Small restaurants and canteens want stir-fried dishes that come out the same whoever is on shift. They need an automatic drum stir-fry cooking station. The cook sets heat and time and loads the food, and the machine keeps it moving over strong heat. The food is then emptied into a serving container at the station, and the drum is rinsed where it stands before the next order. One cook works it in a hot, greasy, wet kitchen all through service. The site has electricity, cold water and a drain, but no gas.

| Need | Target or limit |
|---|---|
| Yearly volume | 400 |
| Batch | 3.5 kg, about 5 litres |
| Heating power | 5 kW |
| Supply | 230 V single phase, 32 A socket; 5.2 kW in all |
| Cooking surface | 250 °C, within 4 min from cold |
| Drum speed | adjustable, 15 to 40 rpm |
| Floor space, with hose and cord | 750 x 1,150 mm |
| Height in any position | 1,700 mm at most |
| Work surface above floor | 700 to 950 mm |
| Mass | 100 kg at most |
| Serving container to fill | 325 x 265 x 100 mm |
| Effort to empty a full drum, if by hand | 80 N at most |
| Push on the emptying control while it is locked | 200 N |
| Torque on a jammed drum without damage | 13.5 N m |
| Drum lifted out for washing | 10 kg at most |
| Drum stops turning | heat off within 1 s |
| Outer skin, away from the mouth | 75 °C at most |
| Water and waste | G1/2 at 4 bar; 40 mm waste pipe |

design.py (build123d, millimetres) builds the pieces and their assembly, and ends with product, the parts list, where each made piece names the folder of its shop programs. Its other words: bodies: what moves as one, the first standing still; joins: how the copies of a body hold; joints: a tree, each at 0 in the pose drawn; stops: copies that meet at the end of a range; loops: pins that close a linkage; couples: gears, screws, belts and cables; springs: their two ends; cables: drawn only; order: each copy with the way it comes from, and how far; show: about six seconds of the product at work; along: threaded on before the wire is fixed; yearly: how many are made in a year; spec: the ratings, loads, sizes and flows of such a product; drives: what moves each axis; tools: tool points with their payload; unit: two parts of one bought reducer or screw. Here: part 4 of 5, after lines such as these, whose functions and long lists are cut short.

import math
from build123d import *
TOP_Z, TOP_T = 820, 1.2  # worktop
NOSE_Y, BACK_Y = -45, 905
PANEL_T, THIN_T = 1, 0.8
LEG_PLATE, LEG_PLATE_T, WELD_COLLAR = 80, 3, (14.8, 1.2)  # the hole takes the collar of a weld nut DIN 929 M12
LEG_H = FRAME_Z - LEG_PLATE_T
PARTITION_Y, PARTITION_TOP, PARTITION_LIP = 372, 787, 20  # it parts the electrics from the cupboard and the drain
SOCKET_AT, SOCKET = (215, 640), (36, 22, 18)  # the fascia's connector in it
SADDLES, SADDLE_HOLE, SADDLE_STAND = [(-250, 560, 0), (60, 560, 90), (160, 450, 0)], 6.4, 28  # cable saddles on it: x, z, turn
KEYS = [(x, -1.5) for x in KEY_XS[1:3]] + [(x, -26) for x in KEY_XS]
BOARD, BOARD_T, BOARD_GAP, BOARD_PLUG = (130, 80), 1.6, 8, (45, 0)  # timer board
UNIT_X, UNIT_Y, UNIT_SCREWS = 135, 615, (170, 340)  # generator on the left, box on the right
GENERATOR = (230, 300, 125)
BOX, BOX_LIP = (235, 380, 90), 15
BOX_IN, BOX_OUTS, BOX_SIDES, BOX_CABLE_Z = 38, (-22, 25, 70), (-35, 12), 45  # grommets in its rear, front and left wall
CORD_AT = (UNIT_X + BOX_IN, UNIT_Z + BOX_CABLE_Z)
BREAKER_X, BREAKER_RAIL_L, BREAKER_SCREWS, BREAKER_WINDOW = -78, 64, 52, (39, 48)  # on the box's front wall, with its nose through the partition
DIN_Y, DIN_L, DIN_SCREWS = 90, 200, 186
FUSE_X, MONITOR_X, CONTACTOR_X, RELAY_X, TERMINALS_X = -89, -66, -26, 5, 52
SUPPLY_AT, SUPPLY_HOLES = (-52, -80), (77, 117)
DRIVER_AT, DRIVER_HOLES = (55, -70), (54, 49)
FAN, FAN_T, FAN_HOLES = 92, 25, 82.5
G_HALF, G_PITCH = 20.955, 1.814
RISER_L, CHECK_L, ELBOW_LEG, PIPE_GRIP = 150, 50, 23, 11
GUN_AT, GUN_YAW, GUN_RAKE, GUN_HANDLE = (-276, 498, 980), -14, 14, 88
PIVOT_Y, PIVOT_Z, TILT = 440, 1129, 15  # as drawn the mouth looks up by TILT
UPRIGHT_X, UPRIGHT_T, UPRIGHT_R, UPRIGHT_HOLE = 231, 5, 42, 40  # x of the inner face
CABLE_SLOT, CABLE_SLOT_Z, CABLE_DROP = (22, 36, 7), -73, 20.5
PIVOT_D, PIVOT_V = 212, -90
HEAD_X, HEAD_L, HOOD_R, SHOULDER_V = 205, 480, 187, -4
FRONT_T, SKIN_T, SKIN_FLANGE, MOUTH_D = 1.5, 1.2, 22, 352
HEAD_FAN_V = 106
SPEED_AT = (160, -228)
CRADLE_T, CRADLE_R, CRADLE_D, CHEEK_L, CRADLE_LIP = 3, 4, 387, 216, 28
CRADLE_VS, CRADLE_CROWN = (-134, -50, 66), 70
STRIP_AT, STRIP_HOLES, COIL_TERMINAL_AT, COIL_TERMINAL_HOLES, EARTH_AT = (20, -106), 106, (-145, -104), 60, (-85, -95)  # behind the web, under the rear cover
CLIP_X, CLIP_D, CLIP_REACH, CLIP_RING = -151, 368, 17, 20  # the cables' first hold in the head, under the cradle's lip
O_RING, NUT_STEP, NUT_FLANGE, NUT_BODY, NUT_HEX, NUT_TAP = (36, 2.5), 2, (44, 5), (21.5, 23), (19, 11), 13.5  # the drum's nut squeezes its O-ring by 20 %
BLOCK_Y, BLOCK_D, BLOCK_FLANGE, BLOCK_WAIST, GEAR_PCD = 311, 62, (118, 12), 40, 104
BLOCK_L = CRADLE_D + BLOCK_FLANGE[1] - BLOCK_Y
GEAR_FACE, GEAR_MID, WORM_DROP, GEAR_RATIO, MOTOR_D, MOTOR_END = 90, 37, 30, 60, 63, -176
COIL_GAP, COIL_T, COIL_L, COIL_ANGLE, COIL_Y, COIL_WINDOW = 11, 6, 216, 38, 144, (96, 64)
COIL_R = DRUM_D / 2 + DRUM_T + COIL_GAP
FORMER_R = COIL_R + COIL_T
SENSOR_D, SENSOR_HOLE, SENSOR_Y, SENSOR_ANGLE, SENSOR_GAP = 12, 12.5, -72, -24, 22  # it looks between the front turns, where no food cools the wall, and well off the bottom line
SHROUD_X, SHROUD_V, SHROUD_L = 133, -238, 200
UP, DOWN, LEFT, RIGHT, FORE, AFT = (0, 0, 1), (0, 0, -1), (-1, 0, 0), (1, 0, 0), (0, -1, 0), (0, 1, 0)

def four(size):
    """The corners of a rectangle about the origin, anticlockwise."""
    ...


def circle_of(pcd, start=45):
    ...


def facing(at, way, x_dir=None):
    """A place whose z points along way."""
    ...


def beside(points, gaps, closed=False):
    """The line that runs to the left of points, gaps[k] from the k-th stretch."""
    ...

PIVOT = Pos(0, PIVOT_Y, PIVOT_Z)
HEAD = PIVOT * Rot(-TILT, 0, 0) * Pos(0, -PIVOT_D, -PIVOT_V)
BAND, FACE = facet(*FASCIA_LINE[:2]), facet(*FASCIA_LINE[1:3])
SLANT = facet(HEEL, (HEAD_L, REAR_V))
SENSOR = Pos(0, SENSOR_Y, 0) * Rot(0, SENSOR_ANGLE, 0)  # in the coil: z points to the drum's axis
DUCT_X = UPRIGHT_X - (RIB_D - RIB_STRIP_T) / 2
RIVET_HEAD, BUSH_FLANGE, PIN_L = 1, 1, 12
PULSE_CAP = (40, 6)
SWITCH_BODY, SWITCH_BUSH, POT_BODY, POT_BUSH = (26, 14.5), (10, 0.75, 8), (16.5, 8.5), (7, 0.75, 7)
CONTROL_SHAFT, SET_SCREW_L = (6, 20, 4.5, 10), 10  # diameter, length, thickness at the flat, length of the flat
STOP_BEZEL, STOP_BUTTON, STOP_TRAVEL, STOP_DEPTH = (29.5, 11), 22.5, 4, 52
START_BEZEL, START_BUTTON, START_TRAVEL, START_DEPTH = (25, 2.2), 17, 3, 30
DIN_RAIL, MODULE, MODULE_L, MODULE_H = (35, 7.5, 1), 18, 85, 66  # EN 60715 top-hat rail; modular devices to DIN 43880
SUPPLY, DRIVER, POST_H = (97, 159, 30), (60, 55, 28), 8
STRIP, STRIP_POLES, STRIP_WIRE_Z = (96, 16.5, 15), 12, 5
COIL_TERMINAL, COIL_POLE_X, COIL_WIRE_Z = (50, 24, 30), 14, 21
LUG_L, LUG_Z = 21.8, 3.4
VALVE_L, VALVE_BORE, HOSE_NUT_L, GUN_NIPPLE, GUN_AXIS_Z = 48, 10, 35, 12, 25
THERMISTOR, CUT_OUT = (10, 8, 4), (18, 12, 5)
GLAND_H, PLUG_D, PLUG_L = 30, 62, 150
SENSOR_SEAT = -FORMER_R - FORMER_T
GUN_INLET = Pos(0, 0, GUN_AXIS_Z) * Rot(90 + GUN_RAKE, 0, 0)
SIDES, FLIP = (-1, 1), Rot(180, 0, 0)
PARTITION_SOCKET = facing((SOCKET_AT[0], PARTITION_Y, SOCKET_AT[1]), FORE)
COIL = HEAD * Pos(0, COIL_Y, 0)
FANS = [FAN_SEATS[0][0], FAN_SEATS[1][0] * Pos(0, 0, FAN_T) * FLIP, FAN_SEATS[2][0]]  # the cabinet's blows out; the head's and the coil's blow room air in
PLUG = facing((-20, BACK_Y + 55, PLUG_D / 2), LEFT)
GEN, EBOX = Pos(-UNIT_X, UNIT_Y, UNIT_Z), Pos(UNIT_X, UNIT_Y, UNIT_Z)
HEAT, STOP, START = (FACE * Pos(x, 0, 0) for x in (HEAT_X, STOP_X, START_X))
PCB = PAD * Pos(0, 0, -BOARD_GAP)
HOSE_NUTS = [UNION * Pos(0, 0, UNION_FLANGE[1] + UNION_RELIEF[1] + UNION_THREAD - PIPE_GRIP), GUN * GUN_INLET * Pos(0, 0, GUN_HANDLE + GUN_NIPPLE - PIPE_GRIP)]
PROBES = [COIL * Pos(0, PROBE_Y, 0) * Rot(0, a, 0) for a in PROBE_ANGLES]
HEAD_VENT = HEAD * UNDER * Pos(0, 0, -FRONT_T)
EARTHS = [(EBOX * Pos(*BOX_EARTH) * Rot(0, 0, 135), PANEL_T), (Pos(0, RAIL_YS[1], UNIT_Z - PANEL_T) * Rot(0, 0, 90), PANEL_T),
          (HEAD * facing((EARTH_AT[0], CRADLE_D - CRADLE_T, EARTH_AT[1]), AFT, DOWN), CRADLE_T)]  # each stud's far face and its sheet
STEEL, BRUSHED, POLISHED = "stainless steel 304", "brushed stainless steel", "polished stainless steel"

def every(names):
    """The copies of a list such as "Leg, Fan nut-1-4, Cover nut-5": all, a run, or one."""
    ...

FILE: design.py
def made(names, material=STEEL, finish=BRUSHED, **more):
    return {name: {"folder": name.lower().replace(" ", "_"), "material": material, "finish": finish, **more} for name in names.split(", ")}


def standard(names, part, finish="stainless steel", **more):
    return {name: {"bought": part, "finish": finish, **more} for name in names.split(", ")}


def bought(names, part, material, finish, grams, *threads, **more):
    return {name: {"bought": part, "material": material, "finish": finish, "grams": grams, **({"threads": list(threads)} if threads else {}), **more} for name in names.split(", ")}


def thread(male, d, pitch, start, end, at=(0, 0), place=Location()):
    return {"male": male, "d": d, "pitch": pitch, "from": spot(place, *at, start), "to": spot(place, *at, end)}


def spot(place, x=0, y=0, z=0):
    return [round(v, 3) for v in (place * Pos(x, y, z)).position]


def way(place, x=0, y=0, z=1):
    return [round(v, 6) for v in (place * Pos(x, y, z)).position - place.position]


def join(kind, names, hosts):
    """Each copy to the one host, each to its own, or equal shares of them to the hosts in turn."""
    a, b = every(names), every(hosts)
    n = max(len(a), len(b))
    return [[a[k * len(a) // n], b[k * len(b) // n], kind] for k in range(n)]


def put(names, side=None, travel=40, **more):
    return {"put": [names] if names[0] == "@" else every(names), **({"from": list(side), "travel": travel} if side else {}), **more}


def group(name, *steps):
    return {"group": name, "steps": list(steps)}


def hinge(name, on, place, axis=None, **more):
    return {"name": name, "type": "hinge", "on": on, "moves": name, "at": spot(place), "axis": axis or way(place), **more}


def slide(name, on, place, axis, travel, **more):
    return {"name": name, "type": "slide", "on": on, "moves": name, "at": spot(place), "axis": axis, "range": [0, travel], **more}


def run(body, place, *corners):
    """Corners of a cable's way in the frame place: (x, y, z), or (x, y, z, bend radius)."""
    return [(body, Vector(spot(place, *c[:3])), c[3:]) for c in corners]


def cable(d, corners, finish="black rubber"):
    """Straight runs between bends of three diameters' radius."""
    ways = [(b[1] - a[1]).normalized() for a, b in zip(corners, corners[1:])]
    points = [(*corners[0][:2], ways[0])]
    for (body, p, r), a, b in zip(corners[1:], ways, ways[1:]):
        turn = math.radians(a.get_angle(b))
        r = r[0] if r else 3 * d + 0.5
        back = r * math.tan(turn / 2)
        middle = p + (b - a).normalized() * (r / math.cos(turn / 2) - r) if turn > 0.8 else None
        points += [(body, p - a * back, a), *([(body, middle, (a + b).normalized())] if middle else []), (body, p + b * back, b)] if back > 0.5 else [(body, p, a)]
    points.append((*corners[-1][:2], ways[-1]))
    points = [q for q, before in zip(points, [None] + points) if not before or (q[1] - before[1]).length > 0.8]
    return {"d": d, "finish": finish, "through": [[body, [round(v, 2) for v in p], [round(v, 4) for v in w]] for body, p, w in points]}


LANE, LANE_R, LANE_X, LANE_KNEE = 3.5, 19, -UPRIGHT_X - 22.5, CABLE_SLOT_Z + 22  # the bundle through the left pivot: half its pitch, its bend radius, its turn under the cover
HEAD_LANE_X, CLIP_V, SADDLE_Y = -173, CRADLE_VS[0] - CLIP_RING / 2, PARTITION_Y + THIN_T + SADDLE_STAND
SLACK = [(PIVOT_D, PIVOT_V), (265, PIVOT_V), (305, -172), (345, CLIP_V), (CLIP_D + 10, CLIP_V)]  # the loop between pivot and clip


def up_the_duct(across, along, d=5):
    """One lane of the bundle, from under the foot beam through the clip inside the head.
    The cables lie loose and untwisted at mid tilt, so the 550 mm from the foot to the clip share 40 degrees each way."""
    line = [(-DUCT_X, TOP_Z - 60 - PIVOT_Z), (-DUCT_X, LANE_KNEE + DUCT_X + LANE_X), (LANE_X, LANE_KNEE), (LANE_X, 0), (0, 0)]
    (x, z), *bends, _ = beside(line, [across * LANE] * 4)
    radii = [max(LANE_R + s * across * LANE, 3 * d + 0.5) for s in (-1, 1, 1)]
    (_, *slack), lane_x = beside(SLACK, [across * LANE] * 4), HEAD_LANE_X - along * LANE
    return (run("cabinet", PIVOT, (x, along * LANE, z), *[(x, along * LANE, z, r) for (x, z), r in zip(bends, radii)])
            + headed((lane_x, PIVOT_D + along * LANE, slack[0][1], LANE_R - along * LANE), (lane_x, *slack[0]), *[(CLIP_X - CLIP_REACH - along * LANE, y, v) for y, v in slack[1:]]))


def along_the_partition(across, depth):
    """From the box's grommet through two saddles and a drip loop, which hangs ahead of the generator."""
    _, (_, top, _), (x, _, _) = SADDLES
    line = beside([(x, CORD_AT[1]), (x, top), (-20, top), (-110, top - 90), (-200, top - 90), (-200, 640)], [across] * 5)
    return boxed((BOX_OUTS[1] - across, -165, BOX_CABLE_Z + depth)) + loose((line[0][0], SADDLE_Y + depth, CORD_AT[1] + depth), *[(x, SADDLE_Y + depth, z) for x, z in line[1:]])


def boxed(*corners):
    return run("cabinet", EBOX, *corners)


def loose(*corners):
    return run("cabinet", Location(), *corners)


def headed(*corners):
    return run("tilt", HEAD, *corners)


DIN_FRONT, DIN_REAR, BOX_END, GEN_SIDE = DIN_Y - MODULE_L / 2, DIN_Y + MODULE_L / 2, BOX[1] / 2, GENERATOR[0] / 2 - 2 * UNIT_X
SUPPLY_END, DRIVER_END, STRIP_Y, BREAKER_Y = SUPPLY_AT[1] + SUPPLY[1] / 2, DRIVER_AT[1] - DRIVER[1] / 2, CRADLE_D + STRIP_WIRE_Z, -BOX_END - 25
STRIP_TOP, STRIP_LOW, COIL_END, GEN_FRONT = STRIP_AT[1] + STRIP[1] / 2, STRIP_AT[1] - STRIP[1] / 2, COIL_Y + COIL_L / 2, UNIT_Y - GENERATOR[1] / 2
MOTOR_Y, LEAD = BLOCK_Y + BLOCK_L + GEAR_MID, "grey plastic"
MAINS_D, MAINS_PITCH, MAINS_LOOP = 9, 10, 30  # live and neutral of 4 mm2 each; two such pairs in one grommet; room for their bend at a terminal
MAINS_LANE_X, MAINS_Z, MAINS_TURN_Y = RELAY_X + 14.5, 35, DIN_REAR + MAINS_LOOP  # between motor relay and terminal block
COIL_TURN_Y = 440  # one coil lead goes round behind the other pole's wires


def to_breaker(side):
    """Out through the box's grommet, and round into the breaker's upper (1) or lower (-1) terminals."""
    x, z, end = BOX_OUTS[0], BOX_CABLE_Z + side * MAINS_PITCH / 2, BOX_CABLE_Z + side * MODULE_L / 2
    loop = end + side * MAINS_LOOP
    return [(x, -150, z), (x, BREAKER_Y, z), (x, BREAKER_Y, loop), (BREAKER_X, BREAKER_Y, loop), (BREAKER_X, BREAKER_Y, end)]


def to_lug(k, body, reach):
    place, t = EARTHS[k]
    return run(body, place, (LUG_L + reach, 0, t + LUG_Z), (LUG_L, 0, t + LUG_Z))


def off_the_plug(x):
    return run("cabinet", PARTITION_SOCKET, (x, 0, SOCKET[2]), (x, 0, 60))


def off_the_strip(x, low):
    """Down from the terminal strip, and forward under the cradle's lip."""
    return headed((x, STRIP_Y, STRIP_LOW), (x, STRIP_Y, low), (x, 340, low))


def to_coil_terminal(k, side, v):
    """Up from height v into one side of a pole."""
    x, y = COIL_TERMINAL_AT[0] + k * COIL_POLE_X + 5 * side, CRADLE_D + COIL_WIRE_Z
    return headed((x, y, v), (x, y, COIL_TERMINAL_AT[1] - COIL_TERMINAL[1] / 2))


def to_probe(k, x, size):
    return off_the_strip(x, -150) + run("tilt", PROBES[k], (0, 45, -FORMER_R - 20), (0, 0, -FORMER_R - 20), (0, 0, -FORMER_R - size[2]))


# Rails and what hangs on them:
#   230 V, 23 A, from the 32 A plug: cord 3 x 4 mm2, terminal block, breaker. The breaker is the main switch, worked from the cupboard. Behind it lie the contactor
#     with the induction generator (22 A), and the fuse of 3.15 A with the power supply (0.8 A). Live and neutral are 4 mm2 all the way to the generator.
#   20 to 40 kHz, 40 A, from the generator: two litz leads through the left pivot to the coil terminal, and the coil's own tails from there.
#   24 V, 6.5 A, from the power supply: through the motor relay the speed controller, which feeds the drum motor (4.4 A, limited to 6 A) by 2 x 1 mm2;
#     timer board, coils, rotation monitor and sensors (0.25 A); the three fans (0.4 A), which run while the breaker is on.
#   5 V, 0.15 A, from the timer board's regulator: controller, display, keys, lamps and buzzer.
#   Stop button and thermal cut-out lie in series with the coils of contactor and motor relay; the start button pulls them in, and the contactor holds itself.
#   The timer board's DRUM output switches the motor relay. Its HEAT output reaches the generator's enable input only through the contact of the rotation monitor,
#   which counts the motor's pulse sensor and opens within half a second below 6 rpm of the drum: a drum that stands or stalls, or a broken wire, gets no heat.
#   The heat switch, the infrared sensor and the thermistor go to the generator's inputs, the speed pot to the speed controller's.
#   Pot, sensors, cut-out and the head's two fans share one cable of 10 cores through the pivot; its braided screen is earthed at the box.
#   Earth: a wire of 4 mm2 each from the terminal block to the box, the frame and the head.
#   The fascia comes off at its plug, and the head's parts at the plug-in strip and the coil terminal. The bush in the left foot is filled with silicone round the cables.
CABLES = [
    cable(14, run("cabinet", PLUG, (0, 0, 0)) + loose((CORD_AT[0], BACK_Y + 55, PLUG_D / 2), (CORD_AT[0], BACK_Y + 55, CORD_AT[1])) + boxed((BOX_IN, BOX_END, BOX_CABLE_Z), (BOX_IN, DIN_REAR, BOX_CABLE_Z - 6))),  # cord
    cable(MAINS_D, boxed((32, DIN_FRONT, 36), (32, 10, 42), *to_breaker(1)), LEAD),  # terminals to breaker
    cable(MAINS_D, boxed(*to_breaker(-1)[::-1], (MAINS_LANE_X, 10, MAINS_Z), (MAINS_LANE_X, MAINS_TURN_Y, MAINS_Z), (CONTACTOR_X - 10, MAINS_TURN_Y, MAINS_Z),
                         (CONTACTOR_X - 10, DIN_REAR, MAINS_Z)), LEAD),  # breaker to contactor
    cable(MAINS_D, boxed((CONTACTOR_X, DIN_FRONT, BOX_CABLE_Z), (CONTACTOR_X, BOX_SIDES[1], BOX_CABLE_Z), (GEN_SIDE, BOX_SIDES[1], BOX_CABLE_Z))),  # contactor to generator
    cable(3, boxed((CONTACTOR_X - 12, DIN_REAR, 18), (CONTACTOR_X - 12, 148, 18), (FUSE_X, 148, 18), (FUSE_X, DIN_REAR, 18)), LEAD),  # the contactor's input to the fuse
    cable(4, boxed((FUSE_X, DIN_FRONT, 20), (FUSE_X, 36, 20), (-69, 12, 14), (-69, SUPPLY_END, 14)), LEAD),  # fuse to power supply
    cable(4, boxed((-16, SUPPLY_END, 14), (-16, 12, 14), (RELAY_X, 34, 14), (RELAY_X, DIN_FRONT, 14)), "red plastic"),  # 24 V to the motor relay
    cable(4, boxed((-7, SUPPLY_END, 14), (-7, 14, 14), (40, 24, 20), (40, DIN_FRONT, 20)), "red plastic"),  # 24 V to the terminals
    cable(4, boxed((RELAY_X, DIN_FRONT, 26), (RELAY_X, -135, 14), (45, -135, 14), (45, DRIVER_END, 14)), "red plastic"),  # relay to speed controller
    cable(3, boxed((CONTACTOR_X + 10, DIN_REAR, 16), (CONTACTOR_X + 10, 150, 16), (30, 150, 16), (30, DIN_REAR, 16)), LEAD),  # contactor's coil and holding contact
    cable(3, boxed((RELAY_X, DIN_REAR, 26), (RELAY_X, 150, 26), (28, 150, 26), (28, DIN_REAR, 26)), LEAD),  # relay's coil
    cable(3, boxed((75, DIN_FRONT, 34), (75, DRIVER_AT[1] + 2, 42), (75, DRIVER_AT[1] + 2, POST_H + 9)), LEAD),  # speed pot's wires
    cable(3, boxed((MONITOR_X, DIN_REAR, 44), (MONITOR_X, 148, 44), (27, 148, 44), (27, DIN_REAR, 44)), LEAD),  # 24 V, pulses and HEAT to the rotation monitor
    cable(3, boxed((MONITOR_X, DIN_FRONT, 50), (MONITOR_X, 20, 56), (MONITOR_X, BOX_SIDES[0] + 5, 52), (-100, BOX_SIDES[0] + 5, BOX_CABLE_Z), (GEN_SIDE, BOX_SIDES[0] + 5, BOX_CABLE_Z)), LEAD),  # its contact to the generator's enable
    cable(5, boxed((66, DRIVER_END, 14), (66, -118, 14)) + along_the_partition(-4, -2) + up_the_duct(-1, -1)
          + headed((-164, 397, CLIP_V - 12), (-24, 398, -160), (-24, STRIP_Y, STRIP_LOW))),  # motor, to the strip
    cable(6, boxed((50, DIN_FRONT, 42), (48, -120, 42)) + along_the_partition(3.5, -2) + up_the_duct(1, -1, 6)
          + headed((-164, 397, CLIP_V + 4), (-110, 397, CLIP_V + 4), (-50, 410, CLIP_V), (8, 410, CLIP_V), (8, STRIP_Y, STRIP_LOW)), LEAD),  # signals to the head, screened
    cable(4, boxed((44, DIN_FRONT, 34), (38, -120, 56)) + along_the_partition(0, 5) + up_the_duct(0, 0, 4) + headed((-168, 399, CLIP_V - 3), (-115, 398, CLIP_V - 5))
          + to_lug(2, "tilt", 26), "green plastic"),  # earth of the head
    *[cable(5, loose(*[(SADDLES[0][0] - k * LANE, y, z) for y, z in ((GEN_FRONT, 334), (GEN_FRONT - 28, 334), (GEN_FRONT - 28, 255), (SADDLE_Y, 255), (SADDLE_Y, 640))]) + up_the_duct(k, 1)
            + headed(*[(x, COIL_TURN_Y, CLIP_V + k * LANE) for x in round_about]) + to_coil_terminal(-k, -1, CLIP_V + k * LANE), "orange plastic")
      for k, round_about in ((-1, [CLIP_X - CLIP_REACH - LANE, COIL_TERMINAL_AT[0] + COIL_POLE_X - 5]), (1, []))],  # coil leads, with a drip loop below the generator's terminals
    *[cable(5, to_coil_terminal(k, 1, -182)[::-1] + headed((x, COIL_END + 30, z), (x, COIL_END, z)), "orange plastic") for k, (x, z) in zip(SIDES, [polar(COIL_R + 3, a) for a in (-112, -106)])],  # the coil's tails
    cable(5, headed((-20, STRIP_Y, STRIP_TOP), (-20, STRIP_Y, -80), (-70, MOTOR_Y, -80), (-160, MOTOR_Y, -80), (-160, MOTOR_Y, -WORM_DROP - MOTOR_D / 2))),  # motor
    cable(3, headed((0, STRIP_Y, STRIP_TOP), (0, STRIP_Y, -86), (-50, MOTOR_Y + 8, -86), (MOTOR_END - 3, MOTOR_Y + 8, -86), (MOTOR_END - 3, MOTOR_Y, -WORM_DROP - PULSE_CAP[0] / 2)), LEAD),  # pulse sensor
    cable(4, boxed((74, DIN_REAR, 22), (74, 175, 22), (60, 175, 6)) + to_lug(0, "cabinet", 14)[1:], "green plastic"),  # earth of the box
    cable(4, boxed((52, DIN_REAR, 30), (BOX_IN + 5, 175, BOX_CABLE_Z - 8), (BOX_IN + 5, 222, BOX_CABLE_Z - 8)) + to_lug(1, "cabinet", 30), "green plastic"),  # earth of the frame
    cable(3, boxed((58, DIN_REAR, 42), (BOX_IN + 7, 175, BOX_CABLE_Z + 6), (BOX_IN + 7, 215, BOX_CABLE_Z + 6), (BOX_IN - 40, 218, BOX_CABLE_Z + 30)) + run("cabinet", FANS[0], (FAN, 0, 12), (FAN / 2, 0, 12))),  # cabinet fan
    cable(7, boxed((62, DIN_FRONT, 42), (BOX_OUTS[2], -150, BOX_CABLE_Z), (BOX_OUTS[2], -216, BOX_CABLE_Z), (BOX_OUTS[2], -216, 180))
          + run("cabinet", PARTITION_SOCKET, (0, -120, -60), (0, 0, -60), (0, 0, -SOCKET[2])), LEAD),  # to the fascia's socket, 24 V only
    cable(5, off_the_plug(10) + loose((240, 200, 600)) + run("cabinet", PCB, (*BOARD_PLUG, -60), (*BOARD_PLUG, -BOARD_T)), LEAD),  # timer board
    cable(4, off_the_plug(0) + loose((190, 200, 600), (60, 100, 650)) + run("cabinet", STOP, (-10, -13, -85), (-10, -13, -STOP_DEPTH)), LEAD),  # stop button
    cable(4, run("cabinet", STOP, (-10, 13, -STOP_DEPTH), (-10, 13, -68)) + run("cabinet", START, (0, 0, -68), (0, 0, -START_DEPTH - 7)), LEAD),  # stop to start button
    cable(5, off_the_plug(-10) + loose((170, 200, 600), (50, 125, 605)) + run("cabinet", HEAT, (0, 0, -110), (0, 0, -SWITCH_BODY[1])), LEAD),  # heat switch
    cable(5, boxed((72, DIN_FRONT, 42), (72, 10, 58), (20, BOX_SIDES[0] - 4, 58), (-90, BOX_SIDES[0] - 4, BOX_CABLE_Z), (GEN_SIDE, BOX_SIDES[0] - 4, BOX_CABLE_Z)), LEAD),  # heat switch and sensors to the generator
    cable(3, headed((64, STRIP_Y, STRIP_TOP), (64, STRIP_Y, -75), (110, 420, 0), (80, HEAD_L - 13, HEAD_FAN_V - 20), (FAN / 2, HEAD_L - 13, HEAD_FAN_V - 20))),  # head fan
    cable(3, off_the_strip(48, -175) + headed((75, 280, SHROUD_V - 13)) + run("tilt", FANS[2], (75, 0, 12), (FAN / 2, 0, 12))),  # coil fan
    cable(4, off_the_strip(64, -150) + headed((SPEED_AT[0], 270, -190), (SPEED_AT[0], 40, SPEED_AT[1]), (SPEED_AT[0], FRONT_T + POT_BODY[1], SPEED_AT[1])), LEAD),  # speed pot
    cable(3, off_the_strip(56, -162) + run("tilt", COIL * SENSOR, (0, 190, SENSOR_SEAT - 50), (0, 0, SENSOR_SEAT - 50), (0, 0, SENSOR_SEAT - 36))),  # infrared sensor
    cable(2.5, to_probe(0, -8, THERMISTOR), "white plastic"),  # thermistor
    cable(2.5, to_probe(1, 32, CUT_OUT), "white plastic"),  # cut-out
    cable(14, run("cabinet", HOSE_NUTS[0], (0, 0, HOSE_NUT_L), (0, 0, 62)) + loose((-316, 700, 836), (-324, 630, 740, 80), (-340, 560, 470, 90), (-340, 335, 470, 90), (-336, 335, 880))
          + run("cabinet", HOSE_NUTS[1], (0, 0, 88, 60), (0, 0, HOSE_NUT_L)), "stainless steel")]  # the gun's hose

GEARMOTOR = "DC motor 24 V 80 W, 2,800 rpm, with Hall pulse sensor and worm gearbox 60:1, hollow shaft 15"
CONNECTOR = "panel connector, 15 poles, keyed and latched, 250 V 5 A"
SELECTOR, POT = "rotary switch, 8 positions, 1 pole, M10 bush, solder lugs", "panel potentiometer 10k linear, 16 mm, 6 mm shaft with a flat"
STOP_UNIT, START_UNIT = "pink stop push button 22 mm, momentary, 1 NC, 10 A, with nut and contact block", "stainless start push button 22 mm, momentary, 1 NO, 5 A"
KEY_UNIT, FAN_UNIT = "sealed tactile switch 6 x 6, surface mount, 1.6 N, with a cap of 5 mm", "axial fan 92 x 92 x 25, 24 V 3 W, 87 m3/h, IP55"
LEG_UNIT, VALVE_UNIT = "adjustable leg for catering equipment 63 x 150, M12, with a flanged foot of 90 for two floor anchors M6", "ball valve G1/2, bore 10, male to female, 15 bar"
GUN_UNIT, GLAND_UNIT, SENSOR_UNIT = "wash-down spray gun G1/2", "nylon cable gland M25 x 1.5 with locknut, clamps a cord of 14 mm", "infrared temperature sensor M12, 24 V, to 500 C, in a PEEK body"
PIECES = {
    **made("Front post, Rear post, Side rail, Cross rail, Lintel, Sill, Foot beam, Leg plate, Floor, Side panel, Back panel, Back plinth, Partition, Worktop, Backsplash, Basin, Drain spigot, Basin rack, Fascia, Trim rail, Fascia cap, "
           "Fascia bracket, Door, Door stiffener, Pull plate, Pull cup, Hinge plate, Door stay, Stay block, Equipment rail, Pipe bracket, Gun holder, Left upright, Right upright, Upright foot, "
           "Rib cheek, Rib strip, Cradle, Front plate, Left side, Right side, Hood, Hood rib, Vent panel, Rear cover, Jacket wall, Skid, Coil rail, Slinger"),
    **made("Water union, Lever hub, Lever tube, Lock cover, Drum nut", finish=POLISHED),
    **made("Left pivot boss, Right pivot boss, Left pivot shaft, Right pivot shaft, Lock ring, Lever cap, Drum shaft, Roller pin, Roller spacer", "stainless steel 303", POLISHED),
    **made("Lock rod", "stainless steel 420", POLISHED),  # bar ordered tempered, to yield at 650 MPa or more
    **made("Lock spring", finish="stainless steel"),
    **made("Balance spring", "stainless spring steel 301", "stainless steel"),
    **made("Electrical box, Box lid, Coil shroud", "aluminium 5052-H32", "aluminium"),
    **made("Door strike", "stainless steel 430"),
    **made("Drum, Drum hub, Stirring blade", "stainless steel 430", "#2a2a2a paint"),  # the dark coat is PTFE
    **made("Heat knob, Speed knob, Bearing block", "aluminium 6061-T6", "aluminium"),
    **made("Heat dial, Speed dial", "acrylic", "black plastic"),
    **made("Keypad face", "PET", "black plastic"),  # face and foil have acrylic adhesive on their backs
    **made("Keypad foil", "PET", "clear"),
    **made("Grip", "rubber EPDM", "black rubber"),
    **made("Cable cover", "PC-ABS V0", "grey plastic"),
    **made("Cover gasket", "foam", "black rubber"),  # closed-cell EPDM, adhesive on one side
    **made("Coil former", "PPS-GF40", "black plastic"),
    **made("Timer board", "FR4", "green"),
    # Screws in the head, the lever and the stay go in with medium threadlocker; so do the foot screws, whose threads it seals.
    **standard("Lid screw, DIN rail screw, Breaker rail screw, Clip screw, Vent screw, Cover screw", "ISO7380 M4x6"),
    **standard("Cable cover screw", "ISO7380 M4x8"),
    **standard("Former screw", "ISO7380 M4x10"),
    **standard("Band screw", "ISO7380 M4x8", "blackened steel"),
    **standard("Back screw, Fascia screw", "ISO7380 M4x12"),
    **standard("Fan screw, Lock ring screw", "ISO7380 M4x35"),
    **standard("Generator screw, Box screw", "ISO7380 M5x8"),
    **standard("Roller screw", "ISO7380 M6x35"),
    **standard("Supply screw", "ISO7045 M3x3"),  # the supply takes screws 2 deep at most
    **standard("Board screw, Controller screw", "ISO7045 M3x6"),
    **standard("Strip screw", "ISO7045 M3x8"),
    **standard("Catch screw", "TAPPING 2.9x9.5"),
    **standard("Block screw", "ISO4762 M6x14"),
    **standard("Foot screw, Gear screw", "ISO4762 M6x25"),
    **standard("Boss screw", "ISO10642 M4x12"),
    **standard("Knob screw", f"ISO4026 M4x{SET_SCREW_L}"),
    **standard("Fan nut", "ISO10511 M4"),
    **standard("Ball nut", "ISO4035 M6"),
    **standard("Drum seal", f"ORING {O_RING[0]}x{O_RING[1]}", "brown rubber", material="rubber FKM"),
    **standard("Sealing washer", "NYLON M4", "white plastic"),
    **standard("Foot washer", "ISO7089 M6"),
    **standard("Bracket nut, Lid nut, DIN rail nut, Breaker rail nut, Vent nut, Cover nut, Former nut", "CLINCH M4"),
    **standard("Rail nut", "CLINCH M5"),
    **standard("Roller nut", "CLINCH M6"),
    **standard("Board standoff, Controller standoff", "STANDOFF M3x8"),
    **standard("Earth stud", "STUD M5x12"),
    **standard("Pivot stud", "STUD M6x16"),
    **standard("Hinge pin", "ISO2338 6x12"),
    **standard("Ring dowel", "ISO2338 4x10"),
    **standard("Rod clip", "DIN6799 5"),
    **standard("Drum bearing inner ring, Drum bearing outer ring", "BEARING 6005"),  # sealed on both sides, clearance C3; the outer rings slide in the block
    **standard("Roller inner ring, Roller outer ring", "BEARING 6203"),  # with FKM seals and a grease for 200 C
    **bought("Post rivet nut, Lintel rivet nut", "blind rivet nut M4, flat head, sheet 0.5-3, stainless", STEEL, "stainless steel", 1.4, thread(False, 4, 0.7, RIVET_HEAD, -10)),
    **bought("Weld nut", "hexagon weld nut DIN 929 M12, stainless", STEEL, "stainless steel", 15, thread(False, 12, 1.75, -WELD_COLLAR[1], 10 - WELD_COLLAR[1])),
    **bought("Leg", LEG_UNIT, STEEL, POLISHED, 300, thread(True, 12, 1.75, LEG_H, LEG_H + 16)),
    **bought("Leg foot", LEG_UNIT, "stainless steel 304 on a nylon core", POLISHED, 220),
    **bought("Earth nut", "serrated flange nut M5, DIN 6923, stainless", STEEL, "stainless steel", 2, thread(False, 5, 0.8, 0, 5)),
    **bought("Pivot nut", "serrated flange nut M6, DIN 6923, stainless", STEEL, "stainless steel", 3.8, thread(False, 6, 1, 0, 6)),
    **bought("Stay screw", "slotted pan head screw with shoulder DIN 923 M5, shoulder 7 x 3, nickel-plated brass", "brass", "nickel", 4, thread(True, 5, 0.8, 0, -7)),
    **bought("Mica washer", "mica washer 20 x 40 x 1", "mica", "grey", 2),
    **bought("Drum circlip", "shaft circlip DIN 471 25 x 1.2, groove 23.9 x 1.3", "spring steel", "blackened steel", 1.8),
    **bought("Pivot circlip", "shaft circlip DIN 471 20 x 1.2, groove 19 x 1.3", "spring steel", "blackened steel", 1.3),
    **bought("Left pivot bush", "flanged plain bush ISO 3547 30 x 34 x 16, bronze lined with PTFE", "bronze", "bronze", 34),
    **bought("Right pivot bush", "flanged plain bush ISO 3547 20 x 23 x 16.5, bronze lined with PTFE", "bronze", "bronze", 17),
    **bought("Thrust washer", "PTFE thrust washer 20 x 32 x 1", "PTFE", "white plastic", 1),
    **bought("Cover plug", "domed snap-in hole plug, stainless, for a hole of 30", STEEL, POLISHED, 5, flexible=True),
    **bought("Lever key", "parallel key DIN6885 A 6 x 6 x 20", "steel C45", "bright steel", 5),
    **bought("Gear key", "parallel key DIN6885 A 5 x 5 x 25", "steel C45", "bright steel", 5),
    **bought("Shaft seal", "rotary shaft seal 30 x 47 x 7, type A, FKM", "rubber FKM", "brown rubber", 16),
    **bought("Ball knob", "ball knob with brass insert 32 mm, M6, red", "phenolic plastic", "#e02418 plastic", 26, thread(False, 6, 1, 0, 10.5)),
    **bought("Door bush", "slit clip bush 6 x 8, flange 12, for 1 mm sheet, plastic", "filled pa6", "dark grey plastic", 0.2, flexible=True),
    **bought("Cable bush", "push-in silicone cable grommet, bore 16, for a hole of 18", "silicone", "black rubber", 0.9, flexible=True),
    **bought("Pivot grommet", "push-in silicone cable grommet, bore 22, for a hole of 24", "silicone", "black rubber", 1.2, flexible=True),
    **bought("Cable saddle", "push-in cable saddle, 17 mm, for a hole of 6.4", "pa66", "white plastic", 1.5, flexible=True),
    **bought("Fascia socket, Fascia plug", CONNECTOR, "pa66", "white plastic", 10),
    **bought("Edge guard", "edge guard strip for 5 mm plate, cut to length", "silicone", "black rubber", 1.5, flexible=True),
    **bought("Cable clip", "cable clip, P-shaped, 17 mm, lined with silicone, for M4", STEEL, "stainless steel", 7),
    **bought("Fan guard", "finger guard for a 92 mm fan", STEEL, "stainless steel", 21),
    **bought("Door catch", "magnetic catch 46 x 14, 4 kg", "ferrite magnet in abs", "white plastic", 14),
    **bought("Gear case", GEARMOTOR, "aluminium", "aluminium", 600, *[thread(False, 6, 1, 0, 12, at) for at in circle_of(GEAR_PCD)]),
    **bought("Worm wheel", GEARMOTOR, "bronze on steel", "bronze", 290),
    **bought("Motor case", GEARMOTOR, "steel with ferrite magnets", "black paint", 850),
    **bought("Motor rotor", GEARMOTOR, "steel and copper", "copper", 620),
    **bought("Pulse sensor", GEARMOTOR, "pa66", "black plastic", 12),
    **bought("Induction generator", "induction generator 230 V 5 kW, enclosed, with fuse, filter, heat sink, fan and thermistor", "aluminium", "aluminium", 3800),
    **bought("Induction coil", "saddle induction coil 5 kW, litz wire, class H, sealed with varnish, 20 to 40 kHz", "copper", "copper", 1200),
    **bought("Heat shield", "silicone-bonded mica sheet 1.5 mm, cut to size and rolled", "mica", "grey", 990),
    **bought("Insulation mat", "glass fibre mat 3 mm, faced with aluminium foil, cut to size", "glass fibre", "aluminium", 120),
    **bought("Sight tube", "ceramic tube 12 x 9 x 6", "ceramic", "white", 1),
    **bought("Ferrite bar", "ferrite bar 70 x 15 x 5", "ferrite", "dark grey", 25),
    **bought("Coil thermistor", "NTC thermistor 100k, to 250 C", "ceramic", "white", 1),
    **bought("Thermal cut-out", "thermal cut-out 150 C, 250 V 5 A, NC", "ceramic", "white", 3),
    **bought("Infrared sensor", SENSOR_UNIT, "peek", "#b8a888 plastic", 12, thread(True, SENSOR_D, 1, 0, 9.5)),
    **bought("Sensor nut", SENSOR_UNIT, "peek", "#b8a888 plastic", 0.7, thread(False, SENSOR_D, 1, 0, 4)),
    **bought("Terminal strip", "plug-in terminal strip, coded, 12 poles, 2.5 mm2, 400 V, 10 A, with end fixings", "pa6", "white plastic", 30),
    **bought("Coil terminal", "porcelain terminal block, 2 poles, 16 mm2, 1000 V, 76 A", "ceramic", "white", 85),
    **bought("Earth terminal", "ring cable lug M5, 4 to 6 mm2", "copper, tinned", "tin", 1.6),
    **bought("DIN rail", "top-hat rail EN 60715 35 x 7.5, 200 long", "zinc steel", "zinc steel", 66),
    **bought("Breaker rail", "top-hat rail EN 60715 35 x 7.5, 64 long", "zinc steel", "zinc steel", 21),
    **bought("Breaker", "circuit breaker with residual current trip (RCBO) 230 V C32, 30 mA, 2 poles", "pa6", "light grey plastic", 190),
    **bought("Supply fuse", "rail fuse terminal 250 V, 8 wide, with a fuse 5 x 20 T3.15 A", "pa6", "dark grey plastic", 25),
    **bought("Contactor", "modular contactor 230 V 40 A, 2 NO and a holding contact, coil 24 V", "pa6", "light grey plastic", 230),

    **bought("Motor relay", "modular relay 24 V 16 A", "pa6", "light grey plastic", 70),
    **bought("Rotation monitor", "modular underspeed monitoring relay 24 V, pulse input, 1 NO", "pa6", "light grey plastic", 70),
    **bought("Terminal block", "rail terminal block, 450 V 41 A, three tiers with earth", "pa6", "grey plastic", 140),
    **bought("Power supply", "switching power supply 230 V to 24 V 150 W, 6.5 A, fused, in a metal case", "aluminium", "aluminium", 480, *[thread(False, 3, 0.5, 0, 3, at) for at in four(SUPPLY_HOLES)]),
    **bought("Speed controller", "motor speed controller 10 A, DC 12 to 40 V, PWM, with a current limit, 60 x 55", "glass-filled epoxy board", "green", 43),
    **bought("Fan frame", FAN_UNIT, "pbt, glass-filled", "black plastic", 50),
    **bought("Fan rotor", FAN_UNIT, "pbt, glass-filled", "dark grey plastic", 34),
    **bought("Box grommet, Side grommet", "push-in rubber grommet 30 x 24, for 1 mm sheet", "rubber", "black rubber", 4, flexible=True),
    **bought("Cable gland", GLAND_UNIT, "pa6", "light grey plastic", 19, thread(True, 25, 1.5, 0, -9)),
    **bought("Gland nut", GLAND_UNIT, "pa6", "light grey plastic", 3, thread(False, 25, 1.5, 0, 6)),
    **bought("Mains plug", "industrial mains plug IEC 60309, 230 V 32 A, 2 poles and earth", "pa6", "blue plastic", 210),
    **bought("Heat switch", SELECTOR, "pa6", "black plastic", 9, thread(True, *SWITCH_BUSH[:2], 0.5, SWITCH_BUSH[2])),
    **bought("Heat switch shaft", SELECTOR, "pa6", "white plastic", 0.8),
    **bought("Heat switch nut", SELECTOR, "brass", "nickel", 2, thread(False, *SWITCH_BUSH[:2], 0, 2.5)),
    **bought("Speed pot", POT, "zinc steel", "zinc steel", 6.5, thread(True, *POT_BUSH[:2], 1, POT_BUSH[2])),
    **bought("Speed pot shaft", POT, "aluminium", "aluminium", 1.6),
    **bought("Speed pot nut", POT, "brass", "nickel", 0.8, thread(False, *POT_BUSH[:2], 0, 2.5)),
    **bought("Stop barrel", STOP_UNIT, "pa66", "chrome", 12, thread(True, 22, 1.5, 0, -14)),
    **bought("Stop button", STOP_UNIT, "pc", "#e0609a plastic", 2.5),
    **bought("Stop nut", STOP_UNIT, "pa66", "grey plastic", 3, thread(False, 22, 1.5, 0, 5)),
    **bought("Stop contact", STOP_UNIT, "pa66", "grey plastic", 19),
    **bought("Start body", START_UNIT, STEEL, "stainless steel", 29, thread(True, 22, 1, 0, -16)),
    **bought("Start button", START_UNIT, STEEL, POLISHED, 4.8),
    **bought("Start nut", START_UNIT, "brass", "nickel", 5, thread(False, 22, 1, 0, 3)),
    **bought("Key switch", KEY_UNIT, "pa6", "black plastic", 0.3),
    **bought("Key cap", KEY_UNIT, "abs", "light grey plastic", 0.5),
    **bought("Light pipe", "light pipe 4 x 6", "pc", "white plastic", 0.1),
    **bought("Display", "LED display, 3 digits, 7 segments, 30 x 16, common cathode", "pbt", "grey plastic", 4),
    **bought("Elbow", "pipe elbow G1/2, female", STEEL, "stainless steel", 90, *[thread(False, G_HALF, G_PITCH, ELBOW_LEG, ELBOW_LEG - 12.5, place=facing((0, 0, 0), w)) for w in (UP, AFT)]),
    **bought("Riser", f"pipe nipple G1/2 x {RISER_L}", STEEL, "stainless steel", 180, thread(True, G_HALF, G_PITCH, 0, 15), thread(True, G_HALF, G_PITCH, RISER_L, RISER_L - 15)),
    **bought("Check valve", "check valve G1/2, female, 16 bar", "brass", "nickel", 90, thread(False, G_HALF, G_PITCH, 0, 12), thread(False, G_HALF, G_PITCH, CHECK_L, CHECK_L - 12)),
    **bought("Inlet valve", VALVE_UNIT, "brass", "nickel", 95, thread(True, G_HALF, G_PITCH, VALVE_L / 2, VALVE_L / 2 - PIPE_GRIP), thread(False, G_HALF, G_PITCH, -VALVE_L / 2, PIPE_GRIP - VALVE_L / 2)),
    **bought("Inlet valve handle", VALVE_UNIT, "aluminium", "red paint", 8),
    **bought("Hose nut", "swivel nut G1/2 with ferrule, of a steel-sheathed hose 14 x 1500", "brass", "chrome", 45, thread(False, G_HALF, G_PITCH, 0, PIPE_GRIP)),
    **bought("Spray gun", GUN_UNIT, "zinc, in a rubber sleeve", "#b81a0c plastic", 300, thread(True, G_HALF, G_PITCH, GUN_HANDLE, GUN_HANDLE + GUN_NIPPLE, place=GUN_INLET)),
    **bought("Gun trigger", GUN_UNIT, "pa6", "#e06418 plastic", 22),
    **bought("Drain hose", "waste hose DN40", "rubber EPDM", "grey rubber", 260, flexible=True),
    **bought("Hose clip", "worm-drive hose clip 32-50, 12 wide", STEEL, "stainless steel", 25)}

JOINS = [
    *join("weld", "Front post", "Sill"), *join("weld", "Front post", "Lintel"), *join("weld", "Rear post", "Cross rail-1"), *join("weld", "Rear post", "Cross rail-2"),
    *[j for rails in ("Side rail-1-2", "Side rail-3-4") for posts in ("Front post", "Rear post") for j in join("weld", rails, posts)],
    *join("weld", "Foot beam", "Side rail-3-4"), *join("weld", "Leg plate", "Sill, Cross rail-1"), *join("weld", "Leg plate", "Side rail-1-2, Side rail-1-2"), *join("weld", "Weld nut", "Leg plate"),
    *join("weld", "Floor", "Side rail-1-2, Sill, Cross rail-1"), *join("weld", "Equipment rail", "Floor"), *join("weld", "Side panel", "Front post"), *join("weld", "Side panel", "Rear post"),
    *join("weld", "Partition", "Floor, Side panel"), *join("weld", "Back plinth", "Rear post, Cross rail-1"),
    *join("weld", "Worktop", "Side rail-3-4, Cross rail-2"), *join("weld", "Backsplash, Basin", "Worktop"), *join("weld", "Drain spigot", "Basin"), *join("weld", "Water union", "Backsplash"),
    *join("weld", "Fascia bracket", "Side panel"), *join("weld", "Fascia cap, Trim rail", "Fascia"), *join("weld", "Fascia cap", "Trim rail"), *join("weld", "Hinge plate", "Side panel-1"), *join("weld", "Pipe bracket", "Rear post-1"),
    *join("weld", "Pull plate, Pull cup, Door strike, Door stiffener", "Door"), *join("weld", "Stay block", "Door, Lintel"),
    *join("weld", "Upright foot", "Left upright, Right upright"), *join("weld", "Rib cheek", "Left upright, Right upright"),
    *join("weld", "Rib cheek", "Upright foot"), *join("weld", "Rib cheek", "Rib strip"), *join("weld", "Rib strip", "Left upright, Right upright"), *join("weld", "Rib strip", "Upright foot"),
    *join("weld", "Gun holder", "Left upright"), *join("weld", "Lever tube", "Lever hub"),
    *join("weld", "Left side, Right side", "Cradle"), *join("weld", "Left side, Right side, Hood", "Front plate"), *join("weld", "Left side, Right side, Hood rib", "Hood"),
    *join("weld", "Coil rail", "Left side, Right side"), *join("weld", "Jacket wall", "Left side, Right side, Skid"), *join("weld", "Skid", "Front plate"), *join("weld", "Drum hub, Stirring blade", "Drum"),
    *join("crimp", "Post rivet nut", "Rear post"), *join("crimp", "Lintel rivet nut", "Lintel"), *join("press", "Bracket nut", "Fascia bracket"), *join("press", "Board standoff", "Fascia"),
    *join("press", "Rail nut", "Equipment rail"), *join("press", "Lid nut, DIN rail nut, Breaker rail nut, Controller standoff", "Electrical box"), *join("press", "Earth stud", "Electrical box, Equipment rail-2, Cradle"),
    *join("press", "Pivot stud", "Cradle"), *join("press", "Roller nut", "Front plate"), *join("press", "Pivot grommet", "Left pivot shaft"), *join("press", "Cable bush", "Upright foot-1"),
    *join("press", "Vent nut", "Right side, Left side"), *join("press", "Cover nut-1-4", "Left side, Right side"), *join("press", "Cover nut-5-7", "Hood rib"),
    *join("press", "Cover nut-8-9", "Left side, Right side"), *join("press", "Former nut-1, Former nut-4, Former nut-2-3", "Coil rail"),
    *join("press", "Hinge pin", "Hinge plate"), *join("press", "Grip", "Lever tube"),
    *join("press", "Left pivot bush, Right pivot bush", "Left pivot boss, Right pivot boss"), *join("press", "Ring dowel", "Right upright"),
    *join("press", "Shaft seal", "Bearing block"), *join("press", "Drum bearing inner ring", "Drum shaft"),
    *join("snap", "Pivot circlip", "Right pivot shaft"), *join("snap", "Drum circlip", "Drum shaft"), *join("snap", "Rod clip", "Lock rod"),
    *join("snap", "Box grommet, Side grommet", "Electrical box"), *join("snap", "Supply fuse, Rotation monitor, Contactor, Motor relay, Terminal block", "DIN rail"), *join("snap", "Breaker", "Breaker rail"),
    *join("snap", "Cable saddle, Fascia socket", "Partition"), *join("snap", "Cover plug", "Lock cover"),
    *join("snap", "Door bush", "Door"), *join("snap", "Edge guard", "Left upright"), *join("snap", "Stop contact", "Stop barrel"),
    *join("glue", "Keypad foil, Light pipe", "Fascia"), *join("glue", "Keypad face", "Keypad foil"), *join("glue", "Cover gasket", "Left upright"),
    *join("glue", "Induction coil, Ferrite bar", "Coil former"), *join("glue", "Coil thermistor, Thermal cut-out", "Induction coil"),  # silicone adhesive for 260 C
    *join("glue", "Heat shield", "Skid"), *join("glue", "Insulation mat, Sight tube", "Heat shield"),  # the same; the bars carry the tube, and front plate and wall shut it in
    *join("glue", "Upright foot", "Worktop"),  # a bed of silicone sealant round screws and cable hole; the screws alone hold the feet
    *join("solder", "Key switch, Display", "Timer board"), *join("clamp", "Hose clip", "Drain hose"), *join("press", "Drain hose", "Drain spigot"),
    *join("rests", "Basin rack", "Basin"), *join("rests", "Spray gun", "Gun holder")]

AHEAD, BEHIND, ABOVE, BELOW = (way(HEAD, *w) for w in (FORE, AFT, UP, DOWN))
OUT, IN = way(FACE), way(FACE, z=-1)


def moves(*steps):
    return [[round(v * length, 2) for v in side] for side, length in steps]


def upright_steps(k, side, outward, inward, *welded):
    return group(f"{side.lower()} upright", put(f"Upright foot-{k}"), put(f"{side} upright", UP), put(f"Rib cheek-{2 * k - 1}-{2 * k}", inward, 80), put(f"Rib strip-{k}", inward, 80), *welded,
                 group(f"boss {k}", put(f"{side} pivot boss"), put(f"{side} pivot bush", inward)), put(f"@boss {k}", inward, 80), put(f"Boss screw-{4 * k - 3}-{4 * k}", outward))


def side_steps(k, side, inward):
    return group(f"{side.lower()} side", put(f"{side} side"), put(f"Vent nut-{7 - 3 * k}-{9 - 3 * k}", way(HEAD_VENT, z=-1), 5), put(f"Cover nut-{2 * k - 1}-{2 * k}", AHEAD, 5),
                 put(f"Cover nut-{7 + k}", way(HEAD * SLANT, z=-1), 5),
                 group(f"coil rail {k}", put(f"Coil rail-{k}"), put(("Former nut-1, Former nut-4", "Former nut-2-3")[k - 1], ABOVE)), put(f"@coil rail {k}", inward, 80))


OVER_THE_PLINTH = moves((FORE, 40), (UP, 160), (AFT, 200))
DOOR_PARTS = every("Door, Door stiffener, Pull plate, Pull cup, Door strike, Door bush, Stay block-1, Stay screw-1")
ORDER = [
    # Frame and cabinet
    put("Sill"), put("Front post", FORE), put("Side rail-1-2", AFT), put("Rear post", AFT), put("Cross rail-1", AFT),
    *[step for k in range(1, 5) for step in (group(f"leg plate {k}", put(f"Leg plate-{k}"), put(f"Weld nut-{k}", UP)), put(f"@leg plate {k}", DOWN))], put("Floor", UP, 700),
    group("front rail", put("Equipment rail-1"), put("Rail nut-1-4", DOWN, 50)), group("rear rail", put("Equipment rail-2"), put("Rail nut-5-8, Earth stud-2", DOWN, 60)),
    put("@front rail", UP, 700), put("@rear rail", UP, 700), put("Partition", UP, 700), put("Back plinth", AFT),
    put("Lintel", FORE), put("Stay block-2", DOWN), put("Side rail-3-4", UP), put("Cross rail-2", UP), put("Foot beam", UP),
    put("Post rivet nut", AFT), put("Lintel rivet nut", DOWN), put("Side panel-1", LEFT), put("Side panel-2", RIGHT), put("Hinge plate", FORE), put("Pipe bracket", AFT),
    *[step for k in (1, 2) for step in (group(f"bracket {k}", put(f"Fascia bracket-{k}"), put(f"Bracket nut-{k}", way(BAND, z=-1), 10)), put(f"@bracket {k}", FORE))],
    put("Worktop", UP, 100), group("basin", put("Basin"), put("Drain spigot", DOWN)), put("@basin", UP, 200),
    group("backsplash", put("Backsplash"), put("Water union", FORE, 60)), put("@backsplash", UP),
    put("Elbow", AFT, 80), put("Riser", DOWN, 200), put("Check valve", DOWN), put("Inlet valve, Inlet valve handle", DOWN), put("Hose nut-1", FORE), put("Hose clip", DOWN), put("Drain hose", DOWN, 600),
    *[put(f"Leg-{k}, Leg foot-{k}", DOWN) for k in range(1, 5)], put("Door catch", UP), put("Catch screw", UP),
    # Head, with its uprights
    group("head",
          put("Cradle"), put("Pivot stud-1-4", LEFT), put("Pivot stud-5-8", RIGHT), put("Earth stud-3", AHEAD),
          put("Left pivot shaft", RIGHT, 80), put("Pivot nut-1-4", RIGHT), put("Right pivot shaft", LEFT, 80), put("Pivot nut-5-8", LEFT),
          side_steps(1, "Left", RIGHT), put("@left side", LEFT, 100), side_steps(2, "Right", LEFT), put("@right side", RIGHT, 100),
          group("jacket", put("Jacket wall"), put("Skid", AHEAD), put("Heat shield", AHEAD, 300), put("Insulation mat", AHEAD, 300), put("Sight tube", way(COIL * SENSOR, z=-1))), put("@jacket", AHEAD, 320),
          group("front plate", put("Front plate"), put("Roller nut", BEHIND)), put("@front plate", way(HEAD_VENT, y=-1, z=0), 60),
          group("hood", put("Hood"), group("hood rib", put("Hood rib"), put("Cover nut-5-7", AHEAD)), put("@hood rib", BEHIND)), put("@hood", ABOVE, 200),
          put("Pivot grommet-1", path=moves((RIGHT, 16), (BEHIND, 100), (BELOW, 300))), put("Cable clip", BELOW, 180), put("Clip screw", BELOW, 180),
          put("Terminal strip, Coil terminal, Earth terminal-3", BEHIND, 100), put("Strip screw, Earth nut-3", BEHIND, 100),
          group("spindle", put("Drum shaft"), put("Drum bearing outer ring-1, Drum bearing inner ring-1", BEHIND, 140), put("Bearing block", BEHIND, 160),
                put("Drum bearing outer ring-2, Drum bearing inner ring-2", BEHIND, 80), put("Drum circlip", BEHIND, 80), put("Shaft seal", AHEAD, 80),
                put("Slinger", AHEAD, 60), put("Mica washer", AHEAD, 60), put("Gear key", RIGHT)),
          put("@spindle", BEHIND, 240), put("Block screw", AHEAD, 400), put("Gear case, Worm wheel, Motor case, Motor rotor, Pulse sensor", BEHIND, 100), put("Gear screw", AHEAD, 420),
          group("coil", put("Coil former"), put("Induction coil", ABOVE), put("Ferrite bar, Coil thermistor, Thermal cut-out", BELOW),
                put("Infrared sensor", way(COIL * SENSOR, z=-1)), put("Sensor nut", way(COIL * SENSOR))),
          group("shroud", put("Coil shroud"), put("Fan frame-3, Fan rotor-3", BELOW), put("Fan screw-9-12", ABOVE), put("Fan nut-9-12", BELOW)),
          put("@coil", path=moves((BELOW, 10), (BEHIND, 30), (BELOW, 200))), put("@shroud", BELOW, 200), put("Former screw", BELOW, 180),
          put("Speed pot, Speed pot shaft", BEHIND), put("Speed dial", AHEAD), put("Speed pot nut", AHEAD), put("Speed knob", AHEAD), put("Knob screw-2", BELOW),
          *[step for k in (1, 2) for step in (group(f"roller {k}", put(f"Roller pin-{k}"), put(f"Roller inner ring-{k}, Roller outer ring-{k}", BEHIND), put(f"Roller spacer-{k}", BEHIND)),
                                              put(f"@roller {k}", AHEAD))],
          put("Roller screw", AHEAD),
          group("drum", put("Drum"), put("Drum hub", BEHIND), put("Stirring blade", AHEAD, 320)), put("@drum", AHEAD, 340),
          group("drum nut", put("Drum nut"), put("Drum seal", BEHIND)), put("@drum nut", AHEAD, 340),
          group("rear cover", put("Rear cover"), put("Fan frame-2, Fan rotor-2", AHEAD), put("Fan screw-5-8", BEHIND), put("Fan nut-5-8", AHEAD)), put("@rear cover", BEHIND, 100),
          put("Cover screw-1-7", BEHIND), put("Cover screw-8-9", way(HEAD * SLANT)), put("Vent panel", way(HEAD_VENT)), put("Vent screw", way(HEAD_VENT)),
          put("Balance spring", LEFT, 60),  # the left upright goes on with the head at the tilt where the spring is at rest
          upright_steps(1, "Left", LEFT, RIGHT, put("Gun holder", LEFT)), put("@left upright", LEFT, 90), put("Pivot grommet-2, Edge guard, Cover gasket", LEFT),
          upright_steps(2, "Right", RIGHT, LEFT, put("Ring dowel", RIGHT)), put("@right upright", RIGHT, 120), put("Thrust washer", RIGHT), put("Lever key", AFT), put("Lock ring", RIGHT),
          group("lever", put("Lever hub"), put("Lever tube", UP), put("Grip", UP, 140)), put("@lever", RIGHT, 60), put("Pivot circlip", RIGHT), put("Lock cover", RIGHT), put("Lock ring screw, Cover plug", RIGHT, 50),
          group("rod", put("Lock rod"), put("Rod clip", LEFT)), put("@rod", UP, 280), put("Lock spring", UP, 70), put("Lever cap", UP, 60), put("Ball nut", UP), put("Ball knob", UP),
          put("Cable cover", LEFT), put("Sealing washer", LEFT), put("Cable cover screw", LEFT)),
    put("@head", UP), *[put(names, path=moves((DOWN, 300), (AFT, 550))) for names in ("Foot washer, Cable bush", "Foot screw")],
    # Electrics, from behind
    put("Cable saddle", AFT, 500), put("Fascia socket, Fascia plug", FORE, 40), put("Fan frame-1, Fan rotor-1", path=OVER_THE_PLINTH), put("Fan screw-1-4, Cable gland", AFT),
    put("Fan guard", path=OVER_THE_PLINTH), put("Fan nut-1-4, Gland nut", path=OVER_THE_PLINTH),
    put("Earth terminal-2", UP), put("Earth nut-2", UP), put("Induction generator", path=moves((UP, 140), (AFT, 500))), put("Generator screw", path=moves((UP, 150), (AFT, 500))),
    group("box", put("Electrical box"), *[put(names, path=moves((DOWN, 10), (inward, 40), (UP, 40))) for names, inward in (("Lid nut-1, Lid nut-4", RIGHT), ("Lid nut-2-3", LEFT))],
          put("DIN rail nut, Controller standoff, Earth stud-1", DOWN), put("Box grommet-1-3", FORE), put("Box grommet-4, Breaker rail nut", AFT), put("Side grommet", LEFT),
          put("DIN rail, Power supply, Speed controller, Earth terminal-1", UP, 100), put("DIN rail screw, Controller screw, Earth nut-1", UP, 100), put("Supply screw", DOWN),
          put("Supply fuse, Rotation monitor, Contactor, Motor relay, Terminal block", UP, 100), put("Breaker rail", FORE), put("Breaker rail screw", FORE), put("Breaker", FORE)),
    put("@box", path=moves((AFT, 33), (UP, 140), (AFT, 500))), put("Box screw", path=moves((UP, 150), (AFT, 500))),
    put("Mains plug", AFT),  # its cord is led through the gland and wired while the box is open
    put("Box lid", path=moves((UP, 60), (AFT, 500))), put("Lid screw", UP), put("Back panel", path=moves((AFT, 3), (DOWN, 48), (RIGHT, 70), (AFT, 100))), put("Back screw", AFT),
    # Door, fascia and what lies loose
    group("door", put("Door"), put("Pull plate", FORE), put("Pull cup, Door strike, Stay block-1", AFT), put("Door stiffener", AFT),
          put("Door bush-1", DOWN), put("Door bush-2, Door stay", UP), put("Stay screw-1", UP)),
    put("@door", FORE, 160), put("Hinge pin-1", DOWN), put("Hinge pin-2", UP), put("Stay screw-2", path=moves((DOWN, 20), (AFT, 60), (UP, 120), (FORE, 200))),
    group("fascia", put("Fascia"), put("Trim rail", DOWN), put("Fascia cap-1", LEFT), put("Fascia cap-2", RIGHT), put("Board standoff", OUT), put("Light pipe", OUT), put("Keypad foil", OUT), put("Keypad face", OUT),
          group("board", put("Timer board"), put("Display", OUT), *[put(f"Key switch-{k}, Key cap-{k}", OUT) for k in range(1, len(KEYS) + 1)]), put("@board", IN), put("Board screw", IN),
          put("Heat switch, Heat switch shaft", IN), put("Heat dial", OUT), put("Heat switch nut", OUT), put("Heat knob", OUT), put("Knob screw-1", way(FACE, y=-1, z=0), 20),
          put("Stop barrel, Stop button", OUT), put("Stop nut", IN), put("Stop contact", IN), put("Start body, Start button", OUT, 50), put("Start nut", IN)),
    put("@fascia", FORE, 120), put("Band screw", way(BAND)),
    put("Fascia screw", path=moves((DOWN, 30), (FORE, 100)), aside={name: [0, -150, 0] for name in DOOR_PARTS}),  # with the door open
    put("Basin rack", UP, 130), put("Spray gun, Gun trigger", UP, 45), put("Hose nut-2", way(HOSE_NUTS[1]))]

KEY_NAMES = [f"key {k}" for k in range(1, len(KEYS) + 1)]
product = {
    "name": "Drum stir-fry cooking station",
    "yearly": 400,
    "pieces": PIECES,
